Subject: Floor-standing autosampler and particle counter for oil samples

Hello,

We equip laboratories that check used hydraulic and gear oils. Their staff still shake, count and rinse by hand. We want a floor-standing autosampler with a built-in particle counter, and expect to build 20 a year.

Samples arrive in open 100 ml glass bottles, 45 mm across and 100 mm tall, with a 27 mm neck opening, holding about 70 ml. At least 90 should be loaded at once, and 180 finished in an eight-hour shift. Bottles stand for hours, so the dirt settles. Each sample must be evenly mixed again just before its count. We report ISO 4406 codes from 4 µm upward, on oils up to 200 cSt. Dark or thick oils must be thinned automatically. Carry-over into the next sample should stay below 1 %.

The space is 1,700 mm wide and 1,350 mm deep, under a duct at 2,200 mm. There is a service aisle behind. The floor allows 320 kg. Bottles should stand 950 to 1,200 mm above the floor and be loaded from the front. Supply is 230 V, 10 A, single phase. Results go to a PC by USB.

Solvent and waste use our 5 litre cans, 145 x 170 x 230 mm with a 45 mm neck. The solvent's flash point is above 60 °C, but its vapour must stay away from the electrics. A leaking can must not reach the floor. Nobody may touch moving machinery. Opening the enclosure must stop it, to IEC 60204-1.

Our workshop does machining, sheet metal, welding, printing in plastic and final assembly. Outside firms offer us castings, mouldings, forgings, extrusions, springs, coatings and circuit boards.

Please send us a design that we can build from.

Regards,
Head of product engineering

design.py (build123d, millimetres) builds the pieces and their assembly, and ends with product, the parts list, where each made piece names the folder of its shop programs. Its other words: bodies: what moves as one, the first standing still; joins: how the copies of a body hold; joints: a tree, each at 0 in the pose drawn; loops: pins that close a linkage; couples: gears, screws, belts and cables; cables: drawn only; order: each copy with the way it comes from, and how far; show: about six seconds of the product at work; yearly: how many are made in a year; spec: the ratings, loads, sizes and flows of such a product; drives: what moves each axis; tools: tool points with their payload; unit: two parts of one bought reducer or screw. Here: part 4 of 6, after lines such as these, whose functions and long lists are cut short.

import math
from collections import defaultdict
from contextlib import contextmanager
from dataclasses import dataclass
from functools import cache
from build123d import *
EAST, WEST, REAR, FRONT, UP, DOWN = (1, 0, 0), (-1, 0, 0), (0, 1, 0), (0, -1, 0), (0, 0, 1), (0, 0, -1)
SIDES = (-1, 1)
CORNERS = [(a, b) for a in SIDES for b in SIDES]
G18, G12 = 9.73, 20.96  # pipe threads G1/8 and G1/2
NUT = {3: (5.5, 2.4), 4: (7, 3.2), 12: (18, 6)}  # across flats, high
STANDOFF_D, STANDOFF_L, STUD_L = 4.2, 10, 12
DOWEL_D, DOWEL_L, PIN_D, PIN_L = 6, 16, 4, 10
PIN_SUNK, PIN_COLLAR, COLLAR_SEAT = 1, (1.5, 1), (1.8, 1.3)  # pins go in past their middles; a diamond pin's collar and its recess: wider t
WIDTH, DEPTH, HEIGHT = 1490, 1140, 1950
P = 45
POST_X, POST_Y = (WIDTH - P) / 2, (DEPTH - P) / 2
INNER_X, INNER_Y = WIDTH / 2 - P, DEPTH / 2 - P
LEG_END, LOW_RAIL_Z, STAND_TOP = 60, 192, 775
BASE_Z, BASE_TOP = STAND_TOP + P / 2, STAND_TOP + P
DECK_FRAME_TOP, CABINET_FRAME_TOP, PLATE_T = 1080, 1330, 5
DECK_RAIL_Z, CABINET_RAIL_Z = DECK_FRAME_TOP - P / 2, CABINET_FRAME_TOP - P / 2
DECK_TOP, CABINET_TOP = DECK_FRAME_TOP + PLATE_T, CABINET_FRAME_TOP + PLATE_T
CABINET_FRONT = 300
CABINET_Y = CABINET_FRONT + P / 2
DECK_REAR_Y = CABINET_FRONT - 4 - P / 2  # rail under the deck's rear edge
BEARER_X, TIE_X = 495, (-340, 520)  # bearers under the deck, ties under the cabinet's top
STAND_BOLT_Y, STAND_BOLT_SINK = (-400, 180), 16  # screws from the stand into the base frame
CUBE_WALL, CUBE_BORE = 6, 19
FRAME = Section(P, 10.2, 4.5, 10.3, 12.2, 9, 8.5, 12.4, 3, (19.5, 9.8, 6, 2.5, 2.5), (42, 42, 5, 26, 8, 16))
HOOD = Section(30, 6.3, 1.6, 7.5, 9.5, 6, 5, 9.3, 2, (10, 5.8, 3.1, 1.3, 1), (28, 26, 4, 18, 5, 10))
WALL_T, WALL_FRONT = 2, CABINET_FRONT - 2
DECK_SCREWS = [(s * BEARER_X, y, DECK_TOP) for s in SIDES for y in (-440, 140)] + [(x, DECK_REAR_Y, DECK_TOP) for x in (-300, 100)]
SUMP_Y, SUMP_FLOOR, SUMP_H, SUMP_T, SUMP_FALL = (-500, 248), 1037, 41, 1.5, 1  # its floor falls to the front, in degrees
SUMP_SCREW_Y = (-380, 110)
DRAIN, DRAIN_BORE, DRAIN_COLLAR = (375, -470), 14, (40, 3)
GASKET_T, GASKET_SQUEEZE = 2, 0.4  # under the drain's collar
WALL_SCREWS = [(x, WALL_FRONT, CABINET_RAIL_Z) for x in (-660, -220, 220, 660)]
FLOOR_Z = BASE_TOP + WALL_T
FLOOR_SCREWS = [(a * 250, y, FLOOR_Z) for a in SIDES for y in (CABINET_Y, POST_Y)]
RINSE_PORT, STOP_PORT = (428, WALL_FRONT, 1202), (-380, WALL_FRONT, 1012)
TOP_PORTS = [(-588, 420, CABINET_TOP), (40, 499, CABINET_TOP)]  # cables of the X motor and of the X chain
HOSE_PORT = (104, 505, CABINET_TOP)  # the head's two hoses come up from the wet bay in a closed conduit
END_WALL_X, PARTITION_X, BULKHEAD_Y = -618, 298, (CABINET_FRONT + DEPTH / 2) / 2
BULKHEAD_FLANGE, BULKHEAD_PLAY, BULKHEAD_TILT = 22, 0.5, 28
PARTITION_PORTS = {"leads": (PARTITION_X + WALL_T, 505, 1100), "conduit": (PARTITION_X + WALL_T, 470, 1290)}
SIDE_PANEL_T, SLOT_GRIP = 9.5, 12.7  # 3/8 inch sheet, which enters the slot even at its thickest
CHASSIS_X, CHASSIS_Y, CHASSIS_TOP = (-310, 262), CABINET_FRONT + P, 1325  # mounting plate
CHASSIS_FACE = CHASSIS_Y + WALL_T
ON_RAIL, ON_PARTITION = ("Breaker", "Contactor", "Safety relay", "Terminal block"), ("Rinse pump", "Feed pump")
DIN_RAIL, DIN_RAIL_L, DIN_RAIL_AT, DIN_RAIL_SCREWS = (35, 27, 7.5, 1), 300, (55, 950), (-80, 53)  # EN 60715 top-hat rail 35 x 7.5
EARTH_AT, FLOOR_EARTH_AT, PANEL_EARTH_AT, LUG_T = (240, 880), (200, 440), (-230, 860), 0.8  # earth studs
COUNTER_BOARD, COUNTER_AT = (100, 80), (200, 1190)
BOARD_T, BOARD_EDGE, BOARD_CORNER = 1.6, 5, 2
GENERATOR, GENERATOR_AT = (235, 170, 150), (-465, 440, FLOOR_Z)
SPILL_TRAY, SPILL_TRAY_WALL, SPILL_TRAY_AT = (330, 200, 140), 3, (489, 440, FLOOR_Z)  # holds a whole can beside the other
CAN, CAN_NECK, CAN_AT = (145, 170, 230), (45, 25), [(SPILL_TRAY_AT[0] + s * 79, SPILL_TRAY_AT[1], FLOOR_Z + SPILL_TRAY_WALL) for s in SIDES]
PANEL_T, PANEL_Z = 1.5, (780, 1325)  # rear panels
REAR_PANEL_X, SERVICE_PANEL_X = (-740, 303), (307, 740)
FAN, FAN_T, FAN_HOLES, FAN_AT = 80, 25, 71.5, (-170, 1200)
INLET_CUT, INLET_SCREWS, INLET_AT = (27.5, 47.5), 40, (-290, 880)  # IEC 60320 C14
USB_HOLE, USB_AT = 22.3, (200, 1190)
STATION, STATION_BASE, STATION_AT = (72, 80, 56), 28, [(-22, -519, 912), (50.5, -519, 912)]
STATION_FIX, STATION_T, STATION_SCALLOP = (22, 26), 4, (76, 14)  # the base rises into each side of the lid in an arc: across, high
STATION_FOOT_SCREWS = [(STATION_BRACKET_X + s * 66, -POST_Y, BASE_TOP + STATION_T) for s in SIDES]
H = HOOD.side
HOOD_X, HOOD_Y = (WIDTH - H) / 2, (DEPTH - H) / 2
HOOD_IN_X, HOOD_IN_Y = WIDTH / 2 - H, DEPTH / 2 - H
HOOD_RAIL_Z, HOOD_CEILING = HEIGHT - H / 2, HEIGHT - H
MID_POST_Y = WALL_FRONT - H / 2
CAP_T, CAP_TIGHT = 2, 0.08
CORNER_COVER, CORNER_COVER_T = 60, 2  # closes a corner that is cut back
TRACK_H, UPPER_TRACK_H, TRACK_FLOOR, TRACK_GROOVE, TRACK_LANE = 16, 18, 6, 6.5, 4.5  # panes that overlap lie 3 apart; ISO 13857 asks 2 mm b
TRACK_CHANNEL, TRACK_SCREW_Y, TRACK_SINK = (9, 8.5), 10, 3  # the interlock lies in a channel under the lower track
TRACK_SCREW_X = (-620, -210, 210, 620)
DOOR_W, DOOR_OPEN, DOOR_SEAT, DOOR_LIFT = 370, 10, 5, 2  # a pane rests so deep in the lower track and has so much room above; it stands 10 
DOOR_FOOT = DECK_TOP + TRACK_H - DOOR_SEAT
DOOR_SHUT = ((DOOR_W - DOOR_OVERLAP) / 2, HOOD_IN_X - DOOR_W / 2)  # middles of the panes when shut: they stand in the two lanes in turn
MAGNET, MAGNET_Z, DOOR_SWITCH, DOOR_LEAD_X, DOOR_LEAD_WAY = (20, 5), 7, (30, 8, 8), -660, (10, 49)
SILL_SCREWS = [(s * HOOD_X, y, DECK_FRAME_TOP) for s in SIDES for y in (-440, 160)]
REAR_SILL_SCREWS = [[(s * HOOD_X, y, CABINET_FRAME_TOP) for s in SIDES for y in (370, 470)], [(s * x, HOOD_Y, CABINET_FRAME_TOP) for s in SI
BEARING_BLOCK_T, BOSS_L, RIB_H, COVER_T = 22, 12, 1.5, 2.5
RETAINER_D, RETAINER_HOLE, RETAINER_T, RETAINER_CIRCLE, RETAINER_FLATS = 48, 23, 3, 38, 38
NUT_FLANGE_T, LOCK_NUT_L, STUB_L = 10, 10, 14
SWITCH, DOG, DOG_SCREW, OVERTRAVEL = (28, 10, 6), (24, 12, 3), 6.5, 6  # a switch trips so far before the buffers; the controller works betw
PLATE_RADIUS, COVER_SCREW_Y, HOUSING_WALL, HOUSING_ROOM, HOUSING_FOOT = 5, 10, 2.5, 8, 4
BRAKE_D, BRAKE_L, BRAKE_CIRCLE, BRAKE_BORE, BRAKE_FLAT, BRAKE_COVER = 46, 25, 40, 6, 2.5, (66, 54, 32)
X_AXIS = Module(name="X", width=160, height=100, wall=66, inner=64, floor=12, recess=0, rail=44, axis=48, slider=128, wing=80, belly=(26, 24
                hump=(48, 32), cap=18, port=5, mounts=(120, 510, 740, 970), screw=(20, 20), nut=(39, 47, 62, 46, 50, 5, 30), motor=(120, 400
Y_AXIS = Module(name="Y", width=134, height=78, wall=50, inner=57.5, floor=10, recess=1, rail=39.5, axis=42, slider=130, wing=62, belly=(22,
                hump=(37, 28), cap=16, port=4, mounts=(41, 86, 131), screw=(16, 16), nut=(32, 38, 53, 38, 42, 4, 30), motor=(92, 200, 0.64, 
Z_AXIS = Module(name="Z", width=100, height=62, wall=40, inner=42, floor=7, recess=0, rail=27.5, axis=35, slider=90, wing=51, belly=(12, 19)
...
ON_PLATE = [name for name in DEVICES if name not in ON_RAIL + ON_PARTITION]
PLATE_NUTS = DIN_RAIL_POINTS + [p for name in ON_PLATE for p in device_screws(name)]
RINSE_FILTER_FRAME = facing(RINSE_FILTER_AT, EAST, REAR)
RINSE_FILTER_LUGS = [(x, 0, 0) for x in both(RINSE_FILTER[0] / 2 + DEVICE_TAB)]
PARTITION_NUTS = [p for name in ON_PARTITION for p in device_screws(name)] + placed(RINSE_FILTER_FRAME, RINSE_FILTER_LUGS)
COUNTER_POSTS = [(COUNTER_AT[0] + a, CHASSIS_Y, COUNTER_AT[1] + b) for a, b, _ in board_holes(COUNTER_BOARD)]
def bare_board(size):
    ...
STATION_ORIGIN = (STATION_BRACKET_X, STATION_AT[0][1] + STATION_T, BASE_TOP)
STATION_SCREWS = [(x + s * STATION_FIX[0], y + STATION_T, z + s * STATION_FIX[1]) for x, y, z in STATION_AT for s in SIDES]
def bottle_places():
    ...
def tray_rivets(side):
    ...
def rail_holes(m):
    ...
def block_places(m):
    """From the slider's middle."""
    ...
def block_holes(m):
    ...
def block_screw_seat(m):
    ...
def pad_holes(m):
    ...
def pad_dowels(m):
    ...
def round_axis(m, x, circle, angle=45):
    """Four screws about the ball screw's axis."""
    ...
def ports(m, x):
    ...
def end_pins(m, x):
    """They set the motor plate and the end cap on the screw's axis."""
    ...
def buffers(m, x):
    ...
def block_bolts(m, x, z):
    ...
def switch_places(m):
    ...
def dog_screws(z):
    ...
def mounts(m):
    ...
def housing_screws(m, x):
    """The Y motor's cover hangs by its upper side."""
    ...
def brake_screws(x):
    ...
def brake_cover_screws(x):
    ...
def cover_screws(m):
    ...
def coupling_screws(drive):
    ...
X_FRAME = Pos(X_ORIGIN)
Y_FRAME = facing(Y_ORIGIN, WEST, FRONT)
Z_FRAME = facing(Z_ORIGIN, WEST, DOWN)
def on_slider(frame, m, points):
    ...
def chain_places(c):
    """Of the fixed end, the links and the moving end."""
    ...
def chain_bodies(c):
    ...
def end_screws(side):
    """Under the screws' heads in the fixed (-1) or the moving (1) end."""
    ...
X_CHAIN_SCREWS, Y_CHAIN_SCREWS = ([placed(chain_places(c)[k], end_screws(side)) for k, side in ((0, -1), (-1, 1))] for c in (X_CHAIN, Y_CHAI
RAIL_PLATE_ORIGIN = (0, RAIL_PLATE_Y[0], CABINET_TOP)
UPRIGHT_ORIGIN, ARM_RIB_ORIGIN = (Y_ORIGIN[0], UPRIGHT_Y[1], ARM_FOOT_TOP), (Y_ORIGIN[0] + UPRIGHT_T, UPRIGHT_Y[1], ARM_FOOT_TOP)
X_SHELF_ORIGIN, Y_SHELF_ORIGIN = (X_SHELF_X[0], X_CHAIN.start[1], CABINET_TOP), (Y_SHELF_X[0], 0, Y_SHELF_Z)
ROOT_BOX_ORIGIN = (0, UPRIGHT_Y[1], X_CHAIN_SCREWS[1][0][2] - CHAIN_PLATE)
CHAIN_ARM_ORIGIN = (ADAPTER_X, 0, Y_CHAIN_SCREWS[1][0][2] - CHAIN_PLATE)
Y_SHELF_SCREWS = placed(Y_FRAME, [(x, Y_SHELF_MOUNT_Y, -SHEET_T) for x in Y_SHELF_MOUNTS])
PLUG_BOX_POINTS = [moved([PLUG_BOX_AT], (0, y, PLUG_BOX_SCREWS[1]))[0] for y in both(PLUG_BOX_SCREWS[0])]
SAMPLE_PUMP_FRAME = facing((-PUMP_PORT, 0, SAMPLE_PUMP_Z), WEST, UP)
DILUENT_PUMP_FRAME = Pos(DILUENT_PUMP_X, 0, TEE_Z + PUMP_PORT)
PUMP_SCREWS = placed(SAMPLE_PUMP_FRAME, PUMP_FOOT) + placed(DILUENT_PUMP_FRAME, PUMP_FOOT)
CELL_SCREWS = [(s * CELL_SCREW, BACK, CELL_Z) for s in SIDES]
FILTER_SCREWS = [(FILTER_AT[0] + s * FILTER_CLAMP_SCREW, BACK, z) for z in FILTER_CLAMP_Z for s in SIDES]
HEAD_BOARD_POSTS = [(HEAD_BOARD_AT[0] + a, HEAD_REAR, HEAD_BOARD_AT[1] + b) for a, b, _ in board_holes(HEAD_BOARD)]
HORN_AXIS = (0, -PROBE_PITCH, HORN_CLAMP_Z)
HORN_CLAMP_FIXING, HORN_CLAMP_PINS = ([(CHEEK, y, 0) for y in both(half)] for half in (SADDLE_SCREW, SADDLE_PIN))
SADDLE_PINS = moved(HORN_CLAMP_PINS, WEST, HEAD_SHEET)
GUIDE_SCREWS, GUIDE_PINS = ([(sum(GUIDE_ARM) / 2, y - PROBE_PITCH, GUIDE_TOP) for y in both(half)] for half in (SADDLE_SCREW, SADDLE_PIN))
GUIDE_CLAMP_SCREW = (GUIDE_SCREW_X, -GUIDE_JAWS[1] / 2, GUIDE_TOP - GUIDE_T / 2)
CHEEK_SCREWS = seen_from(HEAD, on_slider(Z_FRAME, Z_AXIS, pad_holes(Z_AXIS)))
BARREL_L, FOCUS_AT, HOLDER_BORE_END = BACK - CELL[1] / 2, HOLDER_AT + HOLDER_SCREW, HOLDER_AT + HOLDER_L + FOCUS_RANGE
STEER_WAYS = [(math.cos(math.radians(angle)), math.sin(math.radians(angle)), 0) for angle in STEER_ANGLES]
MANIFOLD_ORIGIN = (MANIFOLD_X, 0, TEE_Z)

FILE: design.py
def make_filter():
    low, high = FILTER_Z
    with BuildPart() as housing:
        rod(FILTER_D, low, FILTER_PORT_Z - 12)
        slab((2 * FILTER_PORT, 50), 14, Plane.XY.offset(FILTER_PORT_Z - 12), 24)
        rod(FILTER_D + 2, FILTER_PORT_Z + 12, FILTER_PORT_Z + 22)
        rod(52, FILTER_PORT_Z + 22, high)
        chamfer(housing.edges().group_by(Axis.Z)[-1], 2)
        rod(FILTER_D - 6, low + 5, high - 8, mode=Mode.SUBTRACT)
        for s in SIDES:
            drill(G18, [(s * FILTER_PORT, 0, FILTER_PORT_Z)], (s, 0, 0), 12)
        drill(4, [(s * 15, 0, high) for s in SIDES], UP, 4)
        drill(G18, [(0, 0, high)], UP, FITTING_THREAD)
    return housing.part


def make_air_vent():
    """The feed pump fills the filter in half a minute, and its air leaves here."""
    with BuildPart() as vent:
        rod(G18, -FITTING_THREAD, 0)
        hexagon(17, 0, 6)
        rod(16, 6, 24)
        rod(6, 24, 28)
    return vent.part


def make_head_board():
    return bare_board(HEAD_BOARD)


# The build: where each copy lies, what it moves with, and the order in which the copies go in
PLACES, BODIES, JOINS, STEPS = defaultdict(list), defaultdict(list), [], [[]]
# The screws of the robot and its head go in with medium threadlocker.
SCREW_NAMES = {"cap": "Cap screw", "button": "Button screw", "sunk": "Sunk screw"}


def copies(piece, places, body="frame"):
    names = []
    for place in places:
        PLACES[piece].append(place if isinstance(place, Location) else Pos(place))
        names.append(f"{piece}-{len(PLACES[piece])}")
    BODIES[body] += names
    return names


def step(names, way=UP, travel=60, **more):
    STEPS[-1].append({"put": names, "from": list(Vector(way)), "travel": travel, **more} if STEPS[-1] else {"put": names})
    return names


def put(piece, places, way=UP, travel=60, body="frame", **more):
    return step(copies(piece, places, body), way, travel, **more)


@contextmanager
def group(name, way=UP, travel=100):
    """What is built aside and goes in as one."""
    STEPS.append([])
    yield
    steps = STEPS.pop()
    STEPS[-1].append({"group": name, "steps": steps})
    step([f"@{name}"], way, travel)


def join(names, others, kind):
    JOINS.extend([a, b, kind] for a, b in zip(names, others * len(names) if len(others) == 1 else others))


def screws(kind, d, length, points, way, body="frame", travel=None):
    """points lie under the heads, which look toward way."""
    return put(f"{SCREW_NAMES[kind]} M{d}x{length}", [facing(p, way) for p in points], way, travel or length + 10, body)


def hammer_nuts(s, d, points, way, along, kind="Hammer nut"):
    """points lie on the profile's face, which looks toward way; each nut drops in and turns a quarter."""
    for p in moved(points, way, -s.lip):
        put(f"{kind} {s.side} M{d}", [facing(p, way, along)], way, 14, turn={"at": list(p), "axis": list(way), "angle": 90})


def clinch_nuts(d, points, way, sheet, body):
    join(put(f"Clinch nut M{d}", [facing(p, way) for p in points], way, 10, body), sheet, "press")


def pin_pair(d, points, way, host, body):
    """A round pin locates and a diamond pin clocks. Both are pressed into the host at the points of its face, and stand out toward way."""
    (plain, diamond), length = {DOWEL_D: (("Dowel", "Diamond dowel"), DOWEL_L), PIN_D: (("End pin", "Diamond pin"), PIN_L)}[d]
    first, second = moved(points, way, -length / 2 - PIN_SUNK)
    pins = copies(plain, [facing(first, way)], body) + copies(diamond, [facing(second, way, Vector(second) - Vector(first))], body)
    join(step(pins, way, length + 5), host, "press")


def earth_stud(point, way, t, sheet, body="frame"):
    """A stud pressed through a sheet of this thickness, with its lug and nut."""
    join(put("Stud", [facing(point, way)], against(way), 20, body), sheet, "press")
    put("Earth lug", [facing(moved([point], way, t)[0], way, EAST)], way, 20, body)
    put("Nut M4", [facing(moved([point], way, t + LUG_T)[0], way)], way, 15, body)


def bring_by(*path):
    """The last step takes these moves, from its place outward."""
    STEPS[-1][-1] = {"put": STEPS[-1][-1]["put"], "path": list(path)}


def gussets(s, corners, aside=None):
    """Each corner is its point and the ways in which its two profiles leave it. aside: the way in where a pane stands in the gusset's plane."""
    leg, _, wall, hole, d, length = s.gusset
    for point, a, b in corners:
        for along, way in ((a, b), (b, a)):
            hammer_nuts(s, d, moved([point], along, hole), way, along)
        put(f"Gusset {s.side}", [facing(point, Vector(a).cross(Vector(b)), a)], aside or Vector(a) + Vector(b), 40)
        for along, way in ((a, b), (b, a)):
            screws("cap", d, length, moved(moved([point], along, hole), way, wall), way, travel=leg + length)


def cover_corners(corners, face, out):
    """Each cover lies between the two profiles, on this face of its gusset, and is bolted through the gusset's eye from outside the hood."""
    half = HOOD.gusset[1] / 2
    for point, a, b in corners:
        eye = moved([point], Vector(a) + Vector(b), gusset_eye(HOOD))
        head, nut = (moved(eye, way, half + CORNER_COVER_T * (way == face))[0] for way in (out, against(out)))
        put("Corner cover", [facing(moved([point], face, half)[0], face, a if Vector(a).cross(Vector(b)).dot(Vector(face)) > 0 else b)], face, 20)
        screws("button", 3, 35, [head], out)
        put("Nut M3", [facing(nut, against(out))], against(out), 12)
        if out == REAR:  # in between the open panes
            bring_by((0, -30, 0), (0, 0, -30), (-nut[0], 0, 0), (0, -DEPTH, 0))


def along_x(y, z, face=FRONT, half=INNER_X):
    return facing((-half, y, z), EAST, face)


def along_y(x, z, face=UP, start=-INNER_Y):
    return facing((x, start, z), REAR, face)


def outward(a, b):
    """For an upright at this corner, the way of face 0 that turns faces 0 and 1 outward."""
    return (a, 0, 0) if a == b else (0, b, 0)


def build_stand():
    top = STAND_TOP - P / 2
    put("Leg", [(a * POST_X, b * POST_Y, LEG_END) for a, b in CORNERS])
    put("Side rail", [along_y(a * POST_X, LOW_RAIL_Z) for a in SIDES], travel=600)
    put("Long rail", [along_x(b * POST_Y, LOW_RAIL_Z) for b in SIDES], travel=600)
    under = lambda z: [c for a, b in CORNERS for c in (((a * INNER_X, b * POST_Y, z), (-a, 0, 0), DOWN), ((a * POST_X, b * INNER_Y, z), (0, -b, 0), DOWN))]
    gussets(FRAME, under(LOW_RAIL_Z - P / 2) + [((a * INNER_X, b * INNER_Y, LOW_RAIL_Z), (-a, 0, 0), (0, -b, 0)) for a, b in CORNERS])
    cubes = put("Corner cube", [facing((a * POST_X, b * POST_Y, top), UP, against(outward(a, b))) for a, b in CORNERS])
    screws("button", 10, 25, square(POST_X, POST_Y, top - P / 2 + CUBE_WALL), UP, travel=80)
    put("Top side rail", [along_y(a * POST_X, top) for a in SIDES])
    put("Top long rail", [along_x(b * POST_Y, top) for b in SIDES])
    for (a, b), cube in zip(CORNERS, cubes):
        for way in ((a, 0, 0), (0, b, 0)):
            screws("button", 10, 25, moved([(a * POST_X, b * POST_Y, top)], way, CUBE_WALL - P / 2), way, travel=80)
        for way in ((a, 0, 0), (0, b, 0)):
            join(put("Cube cap", [facing(moved([(a * POST_X, b * POST_Y, top)], way, P / 2)[0], way)], way, 15), [cube], "press")
    gussets(FRAME, under(STAND_TOP - P))
    put("Foot nut", square(POST_X, POST_Y, LEG_END - NUT[12][1]), DOWN, 20)
    for point in square(POST_X, POST_Y):
        step(copies("Foot stud", [point]) + copies("Foot base", [point]), DOWN, 60)


def build_base():
    bolts = [(a * POST_X, y, STAND_TOP) for a in SIDES for y in STAND_BOLT_Y]
    for a in SIDES:
        with group(f"base side rail {a}"):
            put("Faced side rail", [along_y(a * POST_X, BASE_Z, (a, 0, 0))])
            hammer_nuts(FRAME, 8, [p for p in bolts if a * p[0] > 0], DOWN, REAR)
    screws("cap", 8, 40, moved(bolts, DOWN, P - STAND_BOLT_SINK), DOWN, travel=70)
    put("Long rail", [along_x(y, BASE_Z) for y in (CABINET_Y, POST_Y)])
    gussets(FRAME, [((a * INNER_X, y, BASE_Z), (-a, 0, 0), FRONT) for a in SIDES for y in (CABINET_FRONT, INNER_Y)])
    put("Rear post", [facing((a * POST_X, POST_Y, STAND_TOP), UP, (a, 0, 0)) for a in SIDES])
    put("Cabinet post", [facing((a * POST_X, CABINET_Y, BASE_TOP), UP, (a, 0, 0)) for a in SIDES])
    gussets(FRAME, [((a * INNER_X, y, BASE_TOP), (-a, 0, 0), UP) for a in SIDES for y in (CABINET_Y, POST_Y)] + [((a * POST_X, CABINET_FRONT, BASE_TOP), FRONT, UP) for a in SIDES])
    put("Side panel", [facing((a * POST_X - SIDE_PANEL_T / 2, (CABINET_Y + POST_Y) / 2, (BASE_TOP + CABINET_FRAME_TOP - P) / 2), EAST, REAR) for a in SIDES], travel=540)
    put("Long rail", [along_x(y, CABINET_RAIL_Z) for y in (CABINET_Y, POST_Y)])
    gussets(FRAME, [((a * INNER_X, y, CABINET_FRAME_TOP - P), (-a, 0, 0), DOWN) for a in SIDES for y in (CABINET_Y, POST_Y)])
    put("Cabinet tie", [along_y(a * POST_X, CABINET_RAIL_Z, (a, 0, 0), CABINET_FRONT + P) for a in SIDES] + [along_y(x, CABINET_RAIL_Z, DOWN, CABINET_FRONT + P) for x in TIE_X])
    ties = [(-INNER_X, EAST), (INNER_X, WEST), (TIE_X[0] - P / 2, WEST), (TIE_X[1] + P / 2, EAST)]
    gussets(FRAME, [((x, y, CABINET_RAIL_Z), way, other) for x, way in ties for y, other in ((CABINET_FRONT + P, REAR), (INNER_Y, FRONT))])
    hammer_nuts(FRAME, 5, moved(FLOOR_SCREWS, DOWN, WALL_T), UP, EAST)
    hammer_nuts(FRAME, 5, moved(WALL_SCREWS, REAR, WALL_T), FRONT, EAST)
    with group("cabinet wall"):
        wall = put("Cabinet wall", [WALL_ORIGIN])
        clinch_nuts(4, moved(FLOOR_NUTS, DOWN, WALL_T), DOWN, wall, "frame")
        earth_stud(FLOOR_EARTH, UP, WALL_T, wall)
    bring_by((0, 0, 4), (0, -300, 0))
    screws("button", 5, 12, FLOOR_SCREWS, UP)
    put("Wall screw", [facing(p, FRONT) for p in WALL_SCREWS], FRONT, 22)
    put("Wall grommet", [facing(RINSE_PORT, FRONT)], FRONT, 20)
    put("Membrane grommet", [facing(STOP_PORT, FRONT)], FRONT, 20)
    for name, (x, a) in BULKHEADS.items():  # each goes in leaning, under the rear rail, and is stood up
        with group(name.lower(), REAR, 300):
            sheet = put(name, [bulkhead_frame(name)])
            clinch_nuts(4, moved([p for p in BULKHEAD_HEADS if p[0] * x > 0], DOWN, PLATE_T + WALL_T), DOWN, sheet, "frame")
            if name == "Partition":
                clinch_nuts(4, moved(PARTITION_NUTS, WEST, WALL_T), WEST, sheet, "frame")
        STEPS[-1][-1]["turn"] = {"at": [x, BULKHEAD_Y, FLOOR_Z], "axis": [0, a, 0], "angle": BULKHEAD_TILT}
    screws("button", 4, 6, moved(BULKHEAD_FEET, UP, WALL_T), UP)
    put("Lead grommet", [facing(PARTITION_PORTS["leads"], EAST, REAR)], EAST, 20)
    put("Partition grommet", [facing(PARTITION_PORTS["conduit"], EAST)], EAST, 20)
    seal = copies("Partition seal", [(PARTITION_X, 0, 0)])
    STEPS[-1].append({"put": seal, "in_place": "poured"})
    join(seal, ["Partition-1"], "glue")


def build_cabinet():
    hammer_nuts(FRAME, 5, moved(CHASSIS_SCREWS, FRONT, WALL_T), REAR, EAST)
    with group("mounting plate"):
        plate = put("Mounting plate", [CHASSIS_ORIGIN])
        join(put("Standoff", [facing(p, REAR) for p in COUNTER_POSTS], FRONT, 20), plate, "press")
        clinch_nuts(4, moved(PLATE_NUTS, FRONT, WALL_T), FRONT, plate, "frame")
        earth_stud(PLATE_EARTH, REAR, WALL_T, plate)
    bring_by((0, 4, 0), (0, 0, 520))
    screws("button", 5, 12, CHASSIS_SCREWS, REAR)
    screws("button", 4, 6, moved(CHASSIS_FEET, UP, WALL_T), UP)
    with group("switchgear", REAR, 240):
        rail = put("DIN rail", [facing((DIN_RAIL_AT[0], CHASSIS_FACE, DIN_RAIL_AT[1]), REAR, EAST)])
        for name in ON_RAIL:
            join(put(name, device_places(name), EAST, DIN_RAIL_L), rail, "clamp")  # by its own spring clip
    screws("button", 4, 6, moved(DIN_RAIL_POINTS, REAR, DIN_RAIL[3]), REAR)
    for name in ON_PLATE:
        put(name, device_places(name), REAR, 240)
        screws("button", 4, 8, moved(device_screws(name), REAR, 3), REAR)
    put("Counter board", [facing((COUNTER_AT[0], CHASSIS_Y + STANDOFF_L, COUNTER_AT[1]), REAR, WEST)], REAR, 240)
    screws("button", 3, 8, moved(COUNTER_POSTS, REAR, STANDOFF_L + BOARD_T), REAR)
    put("Ultrasonic generator", [GENERATOR_AT], REAR, 240)
    screws("button", 4, 8, moved(moved(GENERATOR_FEET, GENERATOR_AT), UP, 3), UP)
    for name in ON_PARTITION:
        for place in device_places(name):
            put(name, [place])
            bring_by((110, 0, 0), (0, 300, 0))
        screws("button", 4, 8, moved(device_screws(name), EAST, 3), EAST)
    put("Rinse filter", [RINSE_FILTER_FRAME], EAST)
    screws("button", 4, 8, moved(placed(RINSE_FILTER_FRAME, RINSE_FILTER_LUGS), EAST, 3), EAST)
    bring_by((70, 0, 0), (0, 200, 0))
    with group("cans", REAR, 240):  # they slide out in their tray, once the couplings are undone
        tray = put("Spill tray", [SPILL_TRAY_AT])
        for use, point in zip(("Supply", "Waste"), CAN_AT):
            join(put("Can", [point], travel=150), tray, "rests")
            put(f"{use} cap", moved([point], UP, CAN[2] + CAN_NECK[1]), travel=270)
    join(tray, ["Cabinet wall-1"], "rests")
    outside = DEPTH / 2 + PANEL_T
    fixed, by_hand = ([(x, outside, z) for x, z in panel_screws(span)] for span in (REAR_PANEL_X, SERVICE_PANEL_X))
    hammer_nuts(FRAME, 5, moved(fixed, FRONT, PANEL_T), REAR, EAST)
    hammer_nuts(FRAME, 5, moved(by_hand, FRONT, PANEL_T), REAR, EAST, "Sprung nut")
    with group("rear panel", REAR, 60):
        earth_stud(PANEL_EARTH, FRONT, PANEL_T, put("Rear panel", [facing((0, outside, 0), FRONT, EAST)]))
        put("Fan", [facing((FAN_AT[0], DEPTH / 2, FAN_AT[1]), FRONT, EAST)], FRONT)
        fan = [(FAN_AT[0] + a, outside, FAN_AT[1] + b) for a, b, _ in square(FAN_HOLES / 2, FAN_HOLES / 2)]
        screws("button", 4, 30, fan, REAR)
        put("Nut M4", [facing(p, FRONT) for p in moved(fan, FRONT, PANEL_T + FAN_T)], FRONT, 15)
        put("Mains inlet", [facing((INLET_AT[0], outside, INLET_AT[1]), REAR, WEST)], REAR)
        inlet = [(INLET_AT[0] + x, DEPTH / 2, INLET_AT[1]) for x in both(INLET_SCREWS / 2)]
        screws("button", 3, 8, moved(inlet, REAR, PANEL_T + 3), REAR)
        put("Nut M3", [facing(p, FRONT) for p in inlet], FRONT, 15)
        put("USB socket", [facing((USB_AT[0], outside, USB_AT[1]), REAR)], REAR)
        put("USB nut", [facing((USB_AT[0], DEPTH / 2, USB_AT[1]), FRONT)], FRONT, 40)
    put("Service panel", [facing((0, outside, 0), FRONT, EAST)], REAR)
    screws("button", 5, 12, fixed, REAR)
    put("Thumb screw", [facing(p, REAR) for p in by_hand], REAR, 22)
    hammer_nuts(FRAME, 5, moved(TOP_SCREWS, DOWN, PLATE_T), UP, EAST)
    for points, along in zip(RAIL_PLATE_SCREWS, (EAST, REAR)):
        hammer_nuts(FRAME, 6, moved(points, DOWN, RAIL_PLATE_T + PLATE_T), UP, along)
    with group("cabinet top"):
        put("Short sill", [along_y(a * HOOD_X, CABINET_TOP + H / 2, (a, 0, 0), WALL_FRONT) for a in SIDES])
        put("Rear sill", [facing((x, HOOD_Y, CABINET_TOP + H / 2), EAST, REAR) for x in (-HOOD_IN_X, H / 2)])
        for points, along in zip(REAR_SILL_SCREWS, (REAR, EAST)):
            hammer_nuts(HOOD, 5, moved(points, UP, PLATE_T), DOWN, along)
        put("Cabinet top", [TOP_ORIGIN], DOWN)
        screws("sunk", 5, 12, sum(REAR_SILL_SCREWS, []), DOWN)
        put("Motor grommet", TOP_PORTS[:1], UP, 20)
        put("Top grommet", TOP_PORTS[1:], UP, 20)
        put("Conduit grommet", [HOSE_PORT], UP, 20)
        with group("X shelf"):
            shelf = put("X shelf", [X_SHELF_ORIGIN])
            join(put("Stud", [facing(p, DOWN) for p in moved(X_SHELF_STUDS, UP, SHEET_T)], UP, 30), shelf, "press")
        put("Nut M4", [facing(p, DOWN) for p in moved(X_SHELF_STUDS, DOWN, PLATE_T)], DOWN, 15)
    screws("sunk", 5, 16, TOP_SCREWS, UP)
    screws("sunk", 4, 12, BULKHEAD_HEADS, UP)


def build_deck():
    put("Faced long rail", [along_x(-POST_Y, BASE_Z)])
    put("Front post", [facing((a * POST_X, -POST_Y, STAND_TOP), UP, outward(a, -1)) for a in SIDES])
    corners = lambda z, way: [c for a in SIDES for c in (((a * INNER_X, -POST_Y, z), (-a, 0, 0), way), ((a * POST_X, -INNER_Y, z), REAR, way))]
    gussets(FRAME, corners(BASE_TOP, UP))
    hammer_nuts(FRAME, 5, moved(STATION_FOOT_SCREWS, DOWN, STATION_T), UP, EAST)
    put("Station bracket", [STATION_ORIGIN])
    screws("button", 5, 12, STATION_FOOT_SCREWS, UP)
    for point, parts in zip(STATION_AT, (("Stop base", "Stop lid", "Stop button"), ("Reset base", "Reset lid", "Reset bezel", "Reset button"))):
        step([name for piece in parts for name in copies(piece, [facing(point, FRONT, EAST)])], FRONT)
    screws("button", 4, 10, STATION_SCREWS, REAR)
    put("Gland", [(x, y - STATION_BASE / 2, z + STATION[1] / 2) for x, y, z in STATION_AT], UP, 20)
    put("Faced long rail", [along_x(-POST_Y, DECK_RAIL_Z)])
    put("Deck side rail", [along_y(a * POST_X, DECK_RAIL_Z, (a, 0, 0)) for a in SIDES])
    gussets(FRAME, corners(DECK_FRAME_TOP - P, DOWN) + [((a * POST_X, CABINET_FRONT, DECK_FRAME_TOP - P), FRONT, DOWN) for a in SIDES])
    put("Long rail", [along_x(DECK_REAR_Y, DECK_RAIL_Z)])
    put("Bearer", [along_y(a * BEARER_X, DECK_RAIL_Z) for a in SIDES])
    rear = DECK_REAR_Y - P / 2
    gussets(FRAME, [((a * INNER_X, rear, DECK_RAIL_Z), (-a, 0, 0), FRONT) for a in SIDES]
            + [((a * (BEARER_X + P / 2), y, DECK_RAIL_Z), (a, 0, 0), way) for a in SIDES for y, way in ((-INNER_Y, REAR), (rear, FRONT))])
    sump_screws = lambda a: [(a * (BEARER_X - P / 2), y, DECK_RAIL_Z) for y in SUMP_SCREW_Y]
    for a in SIDES:
        hammer_nuts(FRAME, 5, sump_screws(a), (-a, 0, 0), REAR)
    under_floor = lambda depth: [SUMP_FRAME * Pos(moved([SUMP_DRAIN], DOWN, depth)[0])]
    with group("sump"):
        sump = put("Sump", [SUMP_FRAME])
        for a in SIDES:
            join(put("Sump end", [facing((a * (SUMP_HALF + SUMP_T / 2) - SUMP_T / 2, 0, SUMP_FLOOR), EAST, REAR)], (a, 0, 0), 20), sump, "weld")
        join(put("Drain", under_floor(0), DOWN, 20), sump, "weld")
    for a in SIDES:
        screws("button", 5, 12, moved(sump_screws(a), (-a, 0, 0), SUMP_T), (-a, 0, 0))
    down = -SUMP_FRAME.z_axis.direction
    put("Drain gasket", under_floor(DRAIN_COLLAR[1]), down, 30)
    put("Drain valve", under_floor(DRAIN_COLLAR[1] + GASKET_T - GASKET_SQUEEZE), down, 30)
    for point in moved(DECK_SCREWS, DOWN, PLATE_T):
        hammer_nuts(FRAME, 5, [point], UP, EAST if point[1] == DECK_REAR_Y else REAR)
    with group("deck", FRONT, 900):
        put("Side sill", [along_y(a * HOOD_X, DECK_TOP + H / 2, (a, 0, 0), -HOOD_IN_Y) for a in SIDES])
        hammer_nuts(HOOD, 5, moved(SILL_SCREWS, UP, PLATE_T), DOWN, REAR)
        deck = put("Deck", [DECK_ORIGIN], DOWN)
        screws("sunk", 5, 12, SILL_SCREWS, DOWN)
        put("Tray guide", TRAY_GUIDE_AT, UP, 20)
        screws("sunk", 3, 10, TRAY_GUIDE_POINTS, DOWN)
        join(put("Dowel", moved(TRAY_KEYS, DOWN, PLATE_T), UP, 20), deck, "press")
        with group("lower track"):
            track = put("Lower track", [(0, -HOOD_Y, DECK_TOP)])
            join(put("Door switch", [(s * x, -HOOD_Y, DECK_TOP + TRACK_CHANNEL[1] - DOOR_SWITCH[2]) for s in SIDES for x in DOOR_SHUT], DOWN, 25), track, "glue")
        screws("sunk", 4, 12, TRACK_SCREWS, DOWN)
    screws("sunk", 5, 16, DECK_SCREWS, UP)
    join(put("Deck seal", [(0, WALL_FRONT, DECK_TOP)], FRONT, 20), deck, "glue")

def build_module(m, frame, fixed, moving):
    """All but the top cover. fixed, moving: the bodies of its channel and of its slider."""
    n, g, drive, rotor = m.name, m.guide, m.drive, f"{m.name.lower()} screw"
    way = lambda w: tuple(round(v) for v in (frame * Pos(w)).position - frame.position)
    up, down, ahead, back = way(UP), way(DOWN), way(EAST), way(WEST)
    on_axis = lambda x: frame * facing((x, 0, m.axis), EAST, REAR)
    slider, face = frame * Pos(m.centre, 0, 0), m.centre - m.slider / 2
    fix = lambda kind, d, length, points, toward, body=fixed, **more: screws(kind, d, length, placed(frame, points), toward, body, **more)

    def bearing(name, x, toward):
        inner, outer = copies(f"{name} inner ring", [on_axis(x)], rotor), copies(f"{name} outer ring", [on_axis(x)], fixed)
        step(inner + outer, toward, 70)
        return inner, outer

    channel = put(f"{n} channel", [frame], body=fixed)
    for x, toward in ((0, back), (m.length, ahead)):
        pin_pair(PIN_D, placed(frame, end_pins(m, x)), toward, channel, fixed)
    put(f"{n} rail", [frame * Pos(m.rail_middle, s * m.rail, m.floor) for s in SIDES], up, 100, fixed)
    fix("cap", g.thread, g.screw, [(m.rail_middle + x, s * m.rail, m.floor + g.high - g.sink) for x in rail_holes(m) for s in SIDES], up, travel=80)
    put(f"{n} block", [slider * Pos(p) for p in block_places(m)], back, m.centre + m.slider, moving)
    put("Limit switch", [frame * Pos(p) for p in switch_places(m)], up, 80, fixed)
    fix("cap", 3, 10, moved(switch_places(m), UP, SWITCH[2] - 3), up, travel=80)
    with group(f"{n} slider", up, 100):
        put(f"{n} slider", [slider], body=moving)
        put("Switch dog", [slider * Pos(0, 0, m.belly[1] - DOG[2])], down, 20, moving)
        screws("sunk", 3, 8, placed(slider, dog_screws(m.belly[1] - DOG[2])), down, moving)
    screws("cap", g.thread, g.bolt, placed(slider, [(x, y, block_screw_seat(m)) for x, y, _ in block_holes(m)]), up, moving, 70)
    screw = copies(f"{n} ball screw", [on_axis(drive.gap + 2 * drive.fixed[2])], rotor)
    step(screw + copies(f"{n} ball nut", [on_axis(face)], moving), back, m.length + 40)
    head = "button" if m is X_AXIS else "cap"  # low heads leave the X buffers their stroke
    fix(head, m.nut[5], {5: 20, 4: 16}[m.nut[5]], round_axis(m, face - NUT_FLANGE_T, m.nut[4], m.nut[6]), back, moving)
    inner, _ = bearing(f"{drive.name} floating bearing", m.length - BOSS_L + 1, ahead)
    join(inner, screw, "press")  # against an anvil on the screw's drive end, which is still bare
    with group(f"{n} bearing block", back, 100):
        put(f"{n} bearing block", [frame * Pos(drive.gap, 0, 0)], body=fixed)
        put("Buffer", [frame * facing(p, EAST) for p in buffers(m, m.block_end)], ahead, 20, fixed)
    fix("sunk", drive.thread, {5: 20, 4: 16}[drive.thread] if m is not Y_AXIS else 16, block_bolts(m, drive.gap + BEARING_BLOCK_T / 2, m.recess), down)
    for k in (1, 0):
        bearing(f"{drive.name} fixed bearing", drive.gap + k * drive.fixed[2], back)
    put("Retainer", [on_axis(drive.gap - RETAINER_T)], back, 70, fixed)
    fix("cap", 3, 10, round_axis(m, drive.gap - RETAINER_T, RETAINER_CIRCLE), back)
    put(f"{drive.name} lock nut", [on_axis(drive.gap)], back, 70, rotor)
    coupling = put(f"{drive.name} coupling", [on_axis(3)], back, 60, rotor)
    put(f"{n} motor plate", [frame], back, 40, fixed)
    fix("cap", m.port, 16, ports(m, -6), back)
    shaft = copies(f"{n} motor rotor", [on_axis(-drive.plate)], rotor)
    step(copies(f"{n} motor", [on_axis(-drive.plate)], fixed) + shaft, back, 50)
    fix("cap", drive.thread, 16, round_axis(m, -drive.plate - 6, drive.circle), back, travel=m.motor[0] + 20)
    screws("cap", 3, 10, placed(on_axis(3), coupling_screws(drive)), up, rotor, 60)
    join(shaft + screw, coupling, "clamp")
    put(f"{n} motor cover", [frame * Pos(-drive.plate, 0, 0)], way(REAR) if m is Y_AXIS else back, m.motor[0] + 20, fixed)
    fix("cap", 3, 10, housing_screws(m, -drive.plate - HOUSING_FOOT), back, travel=m.motor[0] + 30)
    with group(f"{n} end cap", ahead, 60):
        put(f"{n} end cap", [frame * Pos(m.length, 0, 0)], body=fixed)
        put("Buffer", [frame * facing(p, WEST) for p in buffers(m, m.length)], back, 20, fixed)
    fix("cap", m.port, 16, ports(m, m.length + 6), ahead, travel=40)
    if m is Z_AXIS:
        end = m.length + m.cap
        step(copies("Brake", [on_axis(end)], fixed) + copies("Brake disc", [on_axis(end)], rotor), ahead, 30)
        fix("cap", 3, 25, brake_screws(end + BRAKE_L - 5), ahead)
        put("Brake cover", [frame * Pos(end, 0, 0)], ahead, 40, fixed)
        fix("cap", 3, 10, brake_cover_screws(end + HOUSING_FOOT), ahead, travel=50)


def close_module(m, frame, way, body):
    put(f"{m.name} cover", [frame], way, 40, body)
    screws("button", 3, 8, placed(frame, cover_screws(m)), way, body)


def dowels(frame, m, way, body):
    pin_pair(DOWEL_D, on_slider(frame, m, pad_dowels(m)), way, [f"{m.name} slider-1"], body)


def hang_chain(c, length):
    """The two ends are screwed down, and the links go in between them."""
    places, bodies = chain_places(c), chain_bodies(c)
    for k, side, piece, screw in ((0, -1, "Fixed chain end", length), (-1, 1, "Moving chain end", 8)):
        put(piece, [places[k]], body=bodies[k])
        screws("button", 4, screw, placed(places[k], end_screws(side)), UP, bodies[k], 40)
    links = [copies("Chain link", [place], body)[0] for place, body in zip(places[1:-1], bodies[1:-1])]
    STEPS[-1] += [{"put": links[k::2], "in_place": "opened"} for k in (0, 1)]  # each link's cheeks snap over its neighbour's pins


def build_robot():
    put("Rail plate", [RAIL_PLATE_ORIGIN])
    screws("cap", 6, 20, moved(sum(RAIL_PLATE_SCREWS, []), DOWN, 7), UP)
    with group("X module"):
        build_module(X_AXIS, X_FRAME, "frame", "arm")
    screws("cap", 6, 25, placed(X_FRAME, mounts(X_AXIS)), UP, travel=100)
    close_module(X_AXIS, X_FRAME, UP, "frame")
    dowels(X_FRAME, X_AXIS, UP, "arm")
    with group("arm bracket"):
        put("Arm foot", [X_SLIDER], body="arm")
        upright = put("Arm upright", [UPRIGHT_ORIGIN], body="arm")
        pin_pair(DOWEL_D, placed(Y_FRAME, ROOT_DOWELS), WEST, upright, "arm")
        put("Arm rib", [ARM_RIB_ORIGIN], body="arm")
        screws("cap", 6, 25, moved(UPRIGHT_SCREWS + ARM_RIB_SCREWS, DOWN, ARM_FOOT_T - 7), DOWN, "arm")
        screws("cap", 6, 25, moved([ARM_TIE_SCREW], EAST, 7), WEST, "arm")
        put("Arm cleat", [facing(CLEAT_AT, FRONT, EAST)], FRONT, body="arm")
        screws("button", 4, 10, moved(CLEAT_SCREWS, FRONT, CLEAT[2]), FRONT, "arm")
    screws("cap", 6, 25, moved(on_slider(X_FRAME, X_AXIS, pad_holes(X_AXIS)), UP, ARM_FOOT_T - 7), UP, "arm")
    with group("Y module", WEST):
        build_module(Y_AXIS, Y_FRAME, "arm", "carriage")
        close_module(Y_AXIS, Y_FRAME, WEST, "arm")
    screws("cap", 5, 20, moved(placed(Y_FRAME, mounts(Y_AXIS)), EAST, UPRIGHT_T - 6), EAST, "arm")
    with group("Y shelf", EAST):
        clinch_nuts(4, moved(Y_CHAIN_SCREWS[0], DOWN, CHAIN_PLATE + SHEET_T), DOWN, put("Y shelf", [Y_SHELF_ORIGIN], body="arm"), "arm")
    screws("button", 4, 8, Y_SHELF_SCREWS, EAST, "arm")
    with group("root box"):
        clinch_nuts(4, moved(X_CHAIN_SCREWS[1], DOWN, CHAIN_PLATE + ROOT_BOX_T), DOWN, put("Root box", [ROOT_BOX_ORIGIN], body="arm"), "arm")
    screws("button", 4, 10, moved(ROOT_BOX_SCREWS, REAR, ROOT_BOX_T), REAR, "arm")
    dowels(Y_FRAME, Y_AXIS, WEST, "carriage")
    put("Z adapter", [Y_SLIDER], WEST, body="carriage")
    screws("cap", 5, 16, moved(on_slider(Y_FRAME, Y_AXIS, pad_holes(Y_AXIS)), WEST, ADAPTER_T - 5.5), WEST, "carriage")
    with group("chain arm", EAST):
        arm = put("Chain arm", [CHAIN_ARM_ORIGIN], body="carriage")
        clinch_nuts(4, moved(Y_CHAIN_SCREWS[1], DOWN, CHAIN_PLATE + SHEET_T), DOWN, arm, "carriage")
        clinch_nuts(4, moved(CHAIN_ARM_SCREWS, EAST, SHEET_T), EAST, arm, "carriage")
        for y, way in zip(CHAIN_ARM_Y, (FRONT, REAR)):
            put("Arm grommet", [facing((CABLE_HOLE_X, y, CHAIN_ARM_ORIGIN[2] - CHAIN_ARM_H / 2), way)], way, 20, "carriage")
    screws("sunk", 4, 16, moved(CHAIN_ARM_SCREWS, WEST, ADAPTER_T), WEST, "carriage")
    with group("plug box", EAST, 60):
        put("Plug box", [facing(PLUG_BOX_AT, EAST, REAR)], body="carriage")
        put("Cable coupler", [facing(COUPLER_AT, REAR, EAST)], REAR, 30, "carriage")
        put("Coupler nut", [facing(moved([COUPLER_AT], FRONT, 2.5)[0], FRONT, EAST)], body="carriage")
        bring_by((0, -COUPLER_L + 2, 0), (-40, 0, 0))
        put("Head plug", [facing(moved([COUPLER_AT], FRONT, COUPLER_L - HEAD_CABLE_PLUG_THREAD)[0], FRONT)], body="carriage")
        bring_by((0, -HEAD_CABLE_PLUG_THREAD - 2, 0), (-40, 0, 0))
    screws("cap", 4, 16, moved(PLUG_BOX_POINTS, EAST, 8), EAST, "carriage", 70)
    put("Cable clip", [facing(CLIP_SCREW, WEST, REAR)], WEST, body="carriage")
    screws("button", 4, 8, moved([CLIP_SCREW], WEST, 2 * CLIP_T), WEST, "carriage")
    with group("Z module", WEST):
        build_module(Z_AXIS, Z_FRAME, "carriage", "head")
        close_module(Z_AXIS, Z_FRAME, WEST, "carriage")
    screws("cap", 4, 16, moved(placed(Z_FRAME, mounts(Z_AXIS)), EAST, ADAPTER_T), EAST, "carriage")
    hang_chain(X_CHAIN, 10)
    hang_chain(Y_CHAIN, 8)


def elbows(places, way, body="frame"):
    """Each comes with its lock nut."""
    names = copies("Elbow", places, body)
    for name, nut in zip(names, copies("Elbow nut", places, body)):
        step([name, nut], way, 20)
    return names


def build_head():
    head = Pos(HEAD)
    at = lambda points: moved(points, HEAD)
    fit = lambda piece, point, way=UP, x_dir=None, travel=40, come=None: put(piece, [head * facing(point, way, x_dir)], come or way, travel, "head")
    fix = lambda kind, d, length, points, way, travel=None: screws(kind, d, length, at(points), way, "head", travel)
    behind = lambda points: at(moved(points, REAR, HEAD_SHEET))
    with group("head chassis", WEST):
        chassis = put("Head chassis", [head], body="head")
        clinch_nuts(4, behind(PUMP_SCREWS + CELL_SCREWS + MANIFOLD_SCREWS), REAR, chassis, "head")
        clinch_nuts(5, behind(FILTER_SCREWS), REAR, chassis, "head")
        for points, way in COVER_SCREWS:
            clinch_nuts(3, at(moved(points, way, -HEAD_SHEET)), against(way), chassis, "head")
        join(put("Standoff", [facing(p, FRONT) for p in at(HEAD_BOARD_POSTS)], REAR, 20, "head"), chassis, "press")
        earth_stud(at([HEAD_EARTH])[0], FRONT, HEAD_SHEET, chassis, "head")
        fit("Head grommet", HEAD_PORT, REAR, travel=20)
        with group("horn saddle"):
            saddle = put("Horn saddle", at([HORN_AXIS]), body="head")
            pin_pair(PIN_D, at(moved(SADDLE_PINS, HORN_AXIS)), EAST, saddle, "head")
            pin_pair(PIN_D, at(GUIDE_PINS), DOWN, saddle, "head")
        bring_by((-PIN_L, 0, 0), (0, -120, 0))
        fix("sunk", 4, 12, moved(HORN_CLAMP_FIXING, HORN_AXIS), EAST)
    fix("cap", 4, 12, moved(CHEEK_SCREWS, WEST, HEAD_SHEET), WEST)
    fit("Head board", (HEAD_BOARD_AT[0], HEAD_REAR - STANDOFF_L, HEAD_BOARD_AT[1]), FRONT, EAST, 180)
    fix("button", 3, 8, moved(HEAD_BOARD_POSTS, FRONT, STANDOFF_L + BOARD_T), FRONT)
    clamp_places = lambda way: [head * facing((*FILTER_AT, z), UP, way) for z in FILTER_CLAMP_Z]
    put("Filter clamp", clamp_places(EAST), FRONT, 180, "head")

    def pump(name, frame, come):
        """A pump on its bracket, with a fitting in each port, goes onto the pipe that is there."""
        frame = head * frame
        way = lambda w: tuple(round(v) for v in (frame * Pos(w)).position - frame.position)
        with group(name, come, 30):
            put("Pump bracket", [frame], body="head")
            shaft = copies("Stepper shaft", [frame], name)
            step(copies("Stepper", [frame], "head") + shaft, way(UP), 40)
            rotor = copies("Pump rotor", [frame], name)
            step(copies("Pump body", [frame], "head") + rotor, way(DOWN), 40)
            put("Set screw", [frame * facing((2 + SET_SCREW_L, 0, -PUMP_SET_SCREW), EAST)], way(EAST), 20, name)
            screws("cap", 3, 10, placed(frame, square(STEPPER_HOLES / 2, STEPPER_HOLES / 2, -PUMP_FLANGE)), way(DOWN), "head")
            return [put("Fitting", [frame * facing((s * PUMP_BLOCK / 2, 0, -PUMP_PORT), (s, 0, 0))], way((s, 0, 0)), 20, "head") for s in SIDES]

    with group("fluid set"):
        tee = fit("Tee", (0, 0, TEE_Z), UP, EAST)
        tube = fit("Sampling tube", (0, 0, -PROBE_REACH), come=DOWN)
        join(tube, tee, "crimp")
        join(fit("Strainer", (0, 0, -PROBE_REACH), come=DOWN, travel=20), tube, "press")
        mixer = fit("Static mixer", (0, 0, TEE_Z + TEE_SEAT))
        with group("sensor", UP, 30):
            cell = fit("Sensor cell", (0, 0, CELL_Z), UP, EAST)

            def port(name, s):
                """A cap with its ring and its fitting closes one end of the flow cell."""
                way, face = (0, 0, s), (0, 0, CELL_Z + s * CELL[2] / 2)
                with group(name.lower(), way, 30):
                    fit(name, face, way, EAST)
                    fit("Cell ring", moved([face], way, CELL_GROOVE[1] / 2)[0], against(way), travel=10)
                fix("cap", 3, 16, moved(square(*PORT_CAP_SCREWS, face[2]), way, PORT_CAP_SEAT), way)
                return fit("Fitting", (0, 0, CELL_ENDS[s > 0]), way)

            below = port("Inlet cap", -1)
            fit("Flow cell", (0, 0, CELL_Z), UP, EAST)
            above = port("Outlet cap", 1)
            fit("Suction sensor", moved([SUCTION_PORT], UP, CELL_Z + CELL[2] / 2)[0], FRONT, EAST)
            join(fit("Cell pin", (CELL_PIN_X, (CELL[1] - CELL_PIN[1]) / 2, CELL_Z), REAR, travel=10), cell, "press")
            optics = head * facing((0, CELL[1] / 2, CELL_Z), REAR, WEST)
            with group("barrel", REAR, 20):
                barrel = put("Sensor barrel", [optics], body="head")
                with group("lens holder", FRONT, 25):
                    holder = put("Lens holder", [optics * Pos(0, 0, HOLDER_AT)], body="head")
                    join(put("Aperture", [optics * Pos(0, 0, HOLDER_AT + LENS[2])], FRONT, 10, "head"), holder, "glue")
                    join(put("Lens", [optics * Pos(0, 0, HOLDER_AT)], FRONT, 10, "head"), holder, "glue")
                screws("cap", 3, 8, placed(optics, [(0, FOCUS_SEAT, FOCUS_AT)]), UP, "head")
                put("Laser", [optics * Pos(0, 0, LASER_AT)], REAR, 30, "head")
                for x, z, _ in STEER_WAYS:
                    fit("Set screw", moved([(0, CELL[1] / 2 + STEER_AT, CELL_Z)], (-x, 0, z), (LASER[0] - LASER_PLAY) / 2 + SET_SCREW_L)[0], (-x, 0, z), travel=15)
                join(fit("Lead bush", (0, BACK - BARREL_LEAD_AT, CELL_Z + BARREL_D / 2), travel=15), barrel, "press")
            cap = fit("Detector cap", (0, -CELL[1] / 2, CELL_Z), FRONT)
            put("Set screw", [head * facing((0, y, CELL_Z - (SPIGOT_D - SPIGOT_PLAY) / 2 - SET_SCREW_L), DOWN) for y in both(SET_SCREW_Y)], DOWN, 25, "head")
            join(fit("Photodiode", (0, 2 - CELL[1] / 2, CELL_Z), FRONT), cap, "glue")
        riser = fit("Link pipe", (0, 0, CELL_ENDS[1] + FITTING_SEAT))
        suction, _ = pump("sample pump", SAMPLE_PUMP_FRAME, UP)
        feed = fit("Guard filter", (-TEE_SEAT, 0, TEE_Z), WEST)
        intake, delivery = pump("diluent pump", DILUENT_PUMP_FRAME, WEST)
        supply = fit("Link pipe", (MANIFOLD_X + FITTING_SEAT + PIPE_LINK, 0, TEE_Z), WEST)
        with group("manifold", WEST, 30):
            put("Manifold", at([MANIFOLD_ORIGIN]), body="head")
            outlet, inlet = fit("Fitting", MANIFOLD_ORIGIN, EAST), fit("Fitting", (DOWN_PIPE_X, FILTER_AT[1], TEE_Z + MANIFOLD_H / 2))
            fit("Pressure switch", (PRESSURE_SWITCH_X, MANIFOLD_FRONT, TEE_Z), FRONT)
            fit("Valve", (sum(VALVE_PORTS) / 2, MANIFOLD_FRONT, TEE_Z), FRONT, EAST)
            fix("cap", 3, 20, [(x, MANIFOLD_FRONT - 14, TEE_Z) for x in VALVE_SCREWS], FRONT, 50)
        down = fit("Down pipe", (DOWN_PIPE_X, FILTER_AT[1], TEE_Z + MANIFOLD_H / 2 + FITTING_SEAT))
        with group("filter", UP, 30):
            fit("Filter", (*FILTER_AT, 0), UP, EAST)
            fit("Air vent", (*FILTER_AT, FILTER_Z[1]))
            elbow = elbows([head * facing((DOWN_PIPE_X, FILTER_AT[1], FILTER_PORT_Z), WEST, DOWN)], WEST, "head")
            fit("Fitting", (FILTER_AT[0] + FILTER_PORT, FILTER_AT[1], FILTER_PORT_Z), EAST)
        for line, ends in ((mixer, tee + below), (riser, above + suction), (feed, tee + delivery), (supply, intake + outlet), (down, inlet + elbow)):
            join(ends, line, "crimp")
    bring_by((0, -18, 0), (-8.5, 0, 0), (0, -180, 0))
    fix("cap", 4, 8, moved(PUMP_SCREWS, FRONT, SHEET_T), FRONT)
    fix("cap", 4, 50, [(x, CELL_SEAT, z) for x, _, z in CELL_SCREWS], FRONT, 80)
    fix("cap", 4, 40, [(x, MANIFOLD_SEAT, z) for x, _, z in MANIFOLD_SCREWS], FRONT, 80)
    put("Filter clamp", clamp_places(WEST), FRONT, 120, "head")
    fix("cap", 5, 55, [(x, 2 * FILTER_AT[1] - BACK + FILTER_CLAMP_SINK, z) for x, _, z in FILTER_SCREWS], FRONT, 80)
    join(put("Tube guide", [head], DOWN, PROBE_REACH + 20, "head"), tube, "clamp")
    fix("cap", 4, 12, moved(GUIDE_SCREWS, DOWN, GUIDE_T - GUIDE_SINK), DOWN)
    fix("cap", 4, 16, [GUIDE_CLAMP_SCREW], FRONT)
    converter = fit("Converter", (0, -PROBE_PITCH, 0), come=WEST)
    join(fit("Horn clamp", HORN_AXIS, UP, EAST, come=WEST) + saddle, converter, "clamp")
    fix("cap", 5, 25, moved([(8 - HORN_CLAMP_CAP, s * HORN_CLAMP_SCREW, 0) for s in SIDES], HORN_AXIS), WEST)
    fit("Horn", (0, -PROBE_PITCH, HORN_Z), come=DOWN, travel=20)
    put("Head cover", [head], FRONT, 180, "head")
    for points, way in COVER_SCREWS:
        fix("button", 3, 8, moved(points, way, HEAD_COVER_T), way)


def build_rinse_block():
    on_lid = lambda points, z=RINSE_LID_T: moved([(*p, RINSE[2] + z) for p in points], RINSE_AT)
    put("Tray stop", [TRAY_STOP_AT])
    screws("cap", 4, 12, moved(TRAY_STOP_POINTS, UP, TRAY_STOP[2] - 5), UP)
    with group("rinse block"):
        put("Rinse block", [RINSE_AT])
        for point, way in RINSE_PLUGS:
            put("Screw plug", [facing(moved([point], RINSE_AT)[0], way)], way, 15)
    screws("cap", 4, 12, moved([(*p, RINSE_EAR[1]) for p in RINSE_FEET], RINSE_AT), UP)
    with group("rinse lid", UP, 100):
        put("Rinse lid", on_lid([(0, 0)], 0))
        _, empties = elbows(on_lid(RINSE_FITTINGS, RINSE_LID_T + ELBOW_ARM), UP)
        join(put("Dip tube", on_lid(RINSE_FITTINGS[1:]), DOWN, 20), [empties], "glue")
        put("Level sensor", on_lid([RINSE_SENSOR]))
    screws("cap", 4, 16, on_lid(RINSE_LID_SCREWS), UP)


def build_hood():
    sill, rear_sill, mid = DECK_TOP + H, CABINET_TOP + H, (MID_POST_Y - H / 2, MID_POST_Y + H / 2)
    put("Hood mid post", [facing((a * HOOD_X, MID_POST_Y, DECK_TOP), UP, (a, 0, 0)) for a in SIDES], travel=300)
    rear_posts = put("Hood rear post", [facing((a * HOOD_X, HOOD_Y, CABINET_TOP), UP, outward(a, 1)) for a in SIDES])
    put("Hood mullion", [facing((0, HOOD_Y, CABINET_TOP), UP, REAR)])
    front_posts = put("Hood front post", [facing((a * HOOD_X, -HOOD_Y, DECK_TOP), UP, WEST) for a in SIDES])
    post_screws = lambda z: [(a * HOOD_X, -HOOD_Y - HOOD.floor + 0.5, z) for a in SIDES]
    screws("button", 6, 30, post_screws(DECK_TOP + H / 2), FRONT)
    side_corners = lambda a, low, high, way: [((a * HOOD_X, mid[0], low), FRONT, way), ((a * HOOD_X, mid[1], high), REAR, way), ((a * HOOD_X, HOOD_IN_Y, high), FRONT, way)]
    rear_corners = lambda z, way: [((a * x, HOOD_Y, z), (a * s, 0, 0), way) for a in SIDES for x, s in ((HOOD_IN_X, -1), (H / 2, 1))]
    gussets(HOOD, [c for a in SIDES for c in side_corners(a, sill, rear_sill, UP)] + rear_corners(rear_sill, UP))
    bay = (HOOD_IN_X + H / 2) / 2
    put("Side pane", [facing((a * HOOD_X, (mid[0] - HOOD_IN_Y) / 2, (sill + HOOD_CEILING) / 2), EAST, REAR) for a in SIDES], travel=860)
    put("Small pane", [facing((a * HOOD_X, (mid[1] + HOOD_IN_Y) / 2, (rear_sill + HOOD_CEILING) / 2), EAST, REAR) for a in SIDES], travel=620)
    put("Rear pane", [facing((a * bay, HOOD_Y, (rear_sill + HOOD_CEILING) / 2), FRONT, EAST) for a in SIDES], travel=620)
    for name, (x, lane) in DOORS.items():
        place = facing((x, lane * TRACK_LANE - HOOD_Y, DOOR_FOOT), FRONT, EAST)
        with group(name, UP, 60):
            door = put("Door", [place], body=name)
            join(put("Door magnet", [place * Pos(0, MAGNET_Z, 0)], FRONT, 15, name), door, "glue")
    with group("roof"):
        put("Hood long rail", [along_x(HOOD_Y, HOOD_RAIL_Z, REAR, HOOD_IN_X)])
        put("Hood side rail", [along_y(-HOOD_X, HOOD_RAIL_Z, WEST, -HOOD_IN_Y), along_y(HOOD_X, HOOD_RAIL_Z, UP, -HOOD_IN_Y)])
        put("Roof bar", [along_y(0, HOOD_RAIL_Z, UP, -HOOD_IN_Y)])
        roof_corners = lambda b: [((a * x, b * HOOD_IN_Y, HOOD_RAIL_Z), (a * s, 0, 0), (0, -b, 0)) for a in SIDES for x, s in ((HOOD_IN_X, -1), (H / 2, 1))]
        gussets(HOOD, roof_corners(1))
        put("Roof pane", [(a * bay, 0, HOOD_RAIL_Z) for a in SIDES], FRONT, 1120)
        put("Hood long rail", [along_x(-HOOD_Y, HOOD_RAIL_Z, UP, HOOD_IN_X)], FRONT)
        gussets(HOOD, roof_corners(-1), DOWN)
        cover_corners(roof_corners(-1), DOWN, UP)
        points = [(x, -HOOD_Y, HOOD_CEILING) for x in TRACK_SCREW_X]
        hammer_nuts(HOOD, 5, points, DOWN, EAST)
        put("Upper track", [facing((0, -HOOD_Y, HOOD_CEILING), DOWN, EAST)], DOWN)
        screws("button", 5, 10, moved(points, DOWN, TRACK_FLOOR - TRACK_SINK), DOWN, travel=30)
    screws("button", 6, 30, post_screws(HOOD_RAIL_Z), FRONT)
    for z in (DECK_TOP + H / 2, HOOD_RAIL_Z):
        join(put("Screw cap", [facing((a * HOOD_X, -DEPTH / 2, z), FRONT) for a in SIDES], FRONT, 15), front_posts, "press")
    for a in SIDES:
        gussets(HOOD, side_corners(a, HOOD_CEILING, HOOD_CEILING, DOWN), (a, 0, 0))
        cover_corners(side_corners(a, HOOD_CEILING, HOOD_CEILING, DOWN), (a, 0, 0), (a, 0, 0))
    gussets(HOOD, rear_corners(HOOD_CEILING, DOWN), REAR)
    cover_corners(rear_corners(HOOD_CEILING, DOWN), REAR, REAR)
    join(put("Post cap", [(a * HOOD_X, b * HOOD_Y, HEIGHT - CAP_T) for b in SIDES for a in SIDES], UP, 20), front_posts + rear_posts, "press")


def load_trays():
    for k, point in enumerate(TRAY_AT):
        with group(f"tray {k + 1}"):
            base = put("Tray base", [point])
            put("Tray top", [point])
            for s in SIDES:
                put("Rivet", [facing(p, (s, 0, 0)) for p in moved(tray_rivets(s), point)], (s, 0, 0), 15)
            places = moved(moved(bottle_places(), point), UP, TRAY_T)
            bottles = copies("Bottle", places)
            step(bottles + copies("Oil", places), UP, 110)
        bring_by((0, -100, 0), (0, 0, TRACK_H + 1), (0, -700, 0))  # it slides along the deck and over the ramp; for the left tray the left panes are pushed to the right
        if not k:
            STEPS[-1][-1]["aside"] = {copy: [DOOR_RANGES[name][1] - DOOR_OPEN, 0, 0] for name in DOORS if name.startswith("left") for copy in BODIES[name]}
        join(base, ["Deck-1"], "rests")
        join(bottles, base, "rests")


# Each sliding pane: its middle and its lane (-1 the outer). It runs until it meets the other pane of its lane; the left inner and the right outer one shut in the middle
DOOR_X = DOOR_SHUT[1]
DOOR_TRAVEL = 2 * DOOR_X - DOOR_W
DOORS = {"left outer door": (DOOR_OPEN - DOOR_X, -1), "left inner door": (-DOOR_X, 1), "right outer door": (DOOR_X, -1), "right inner door": (DOOR_X, 1)}
DOOR_RANGES = {"left outer door": [-DOOR_OPEN, DOOR_TRAVEL - DOOR_OPEN], "left inner door": [0, DOOR_TRAVEL], "right outer door": [DOOR_OPEN - DOOR_TRAVEL, 0], "right inner door": [-DOOR_TRAVEL, 0]}

build_stand()
build_base()
build_cabinet()
build_deck()
build_robot()
build_head()
build_rinse_block()
build_hood()
load_trays()


def every(piece, shape):
    return [place * shape for place in PLACES[piece]]
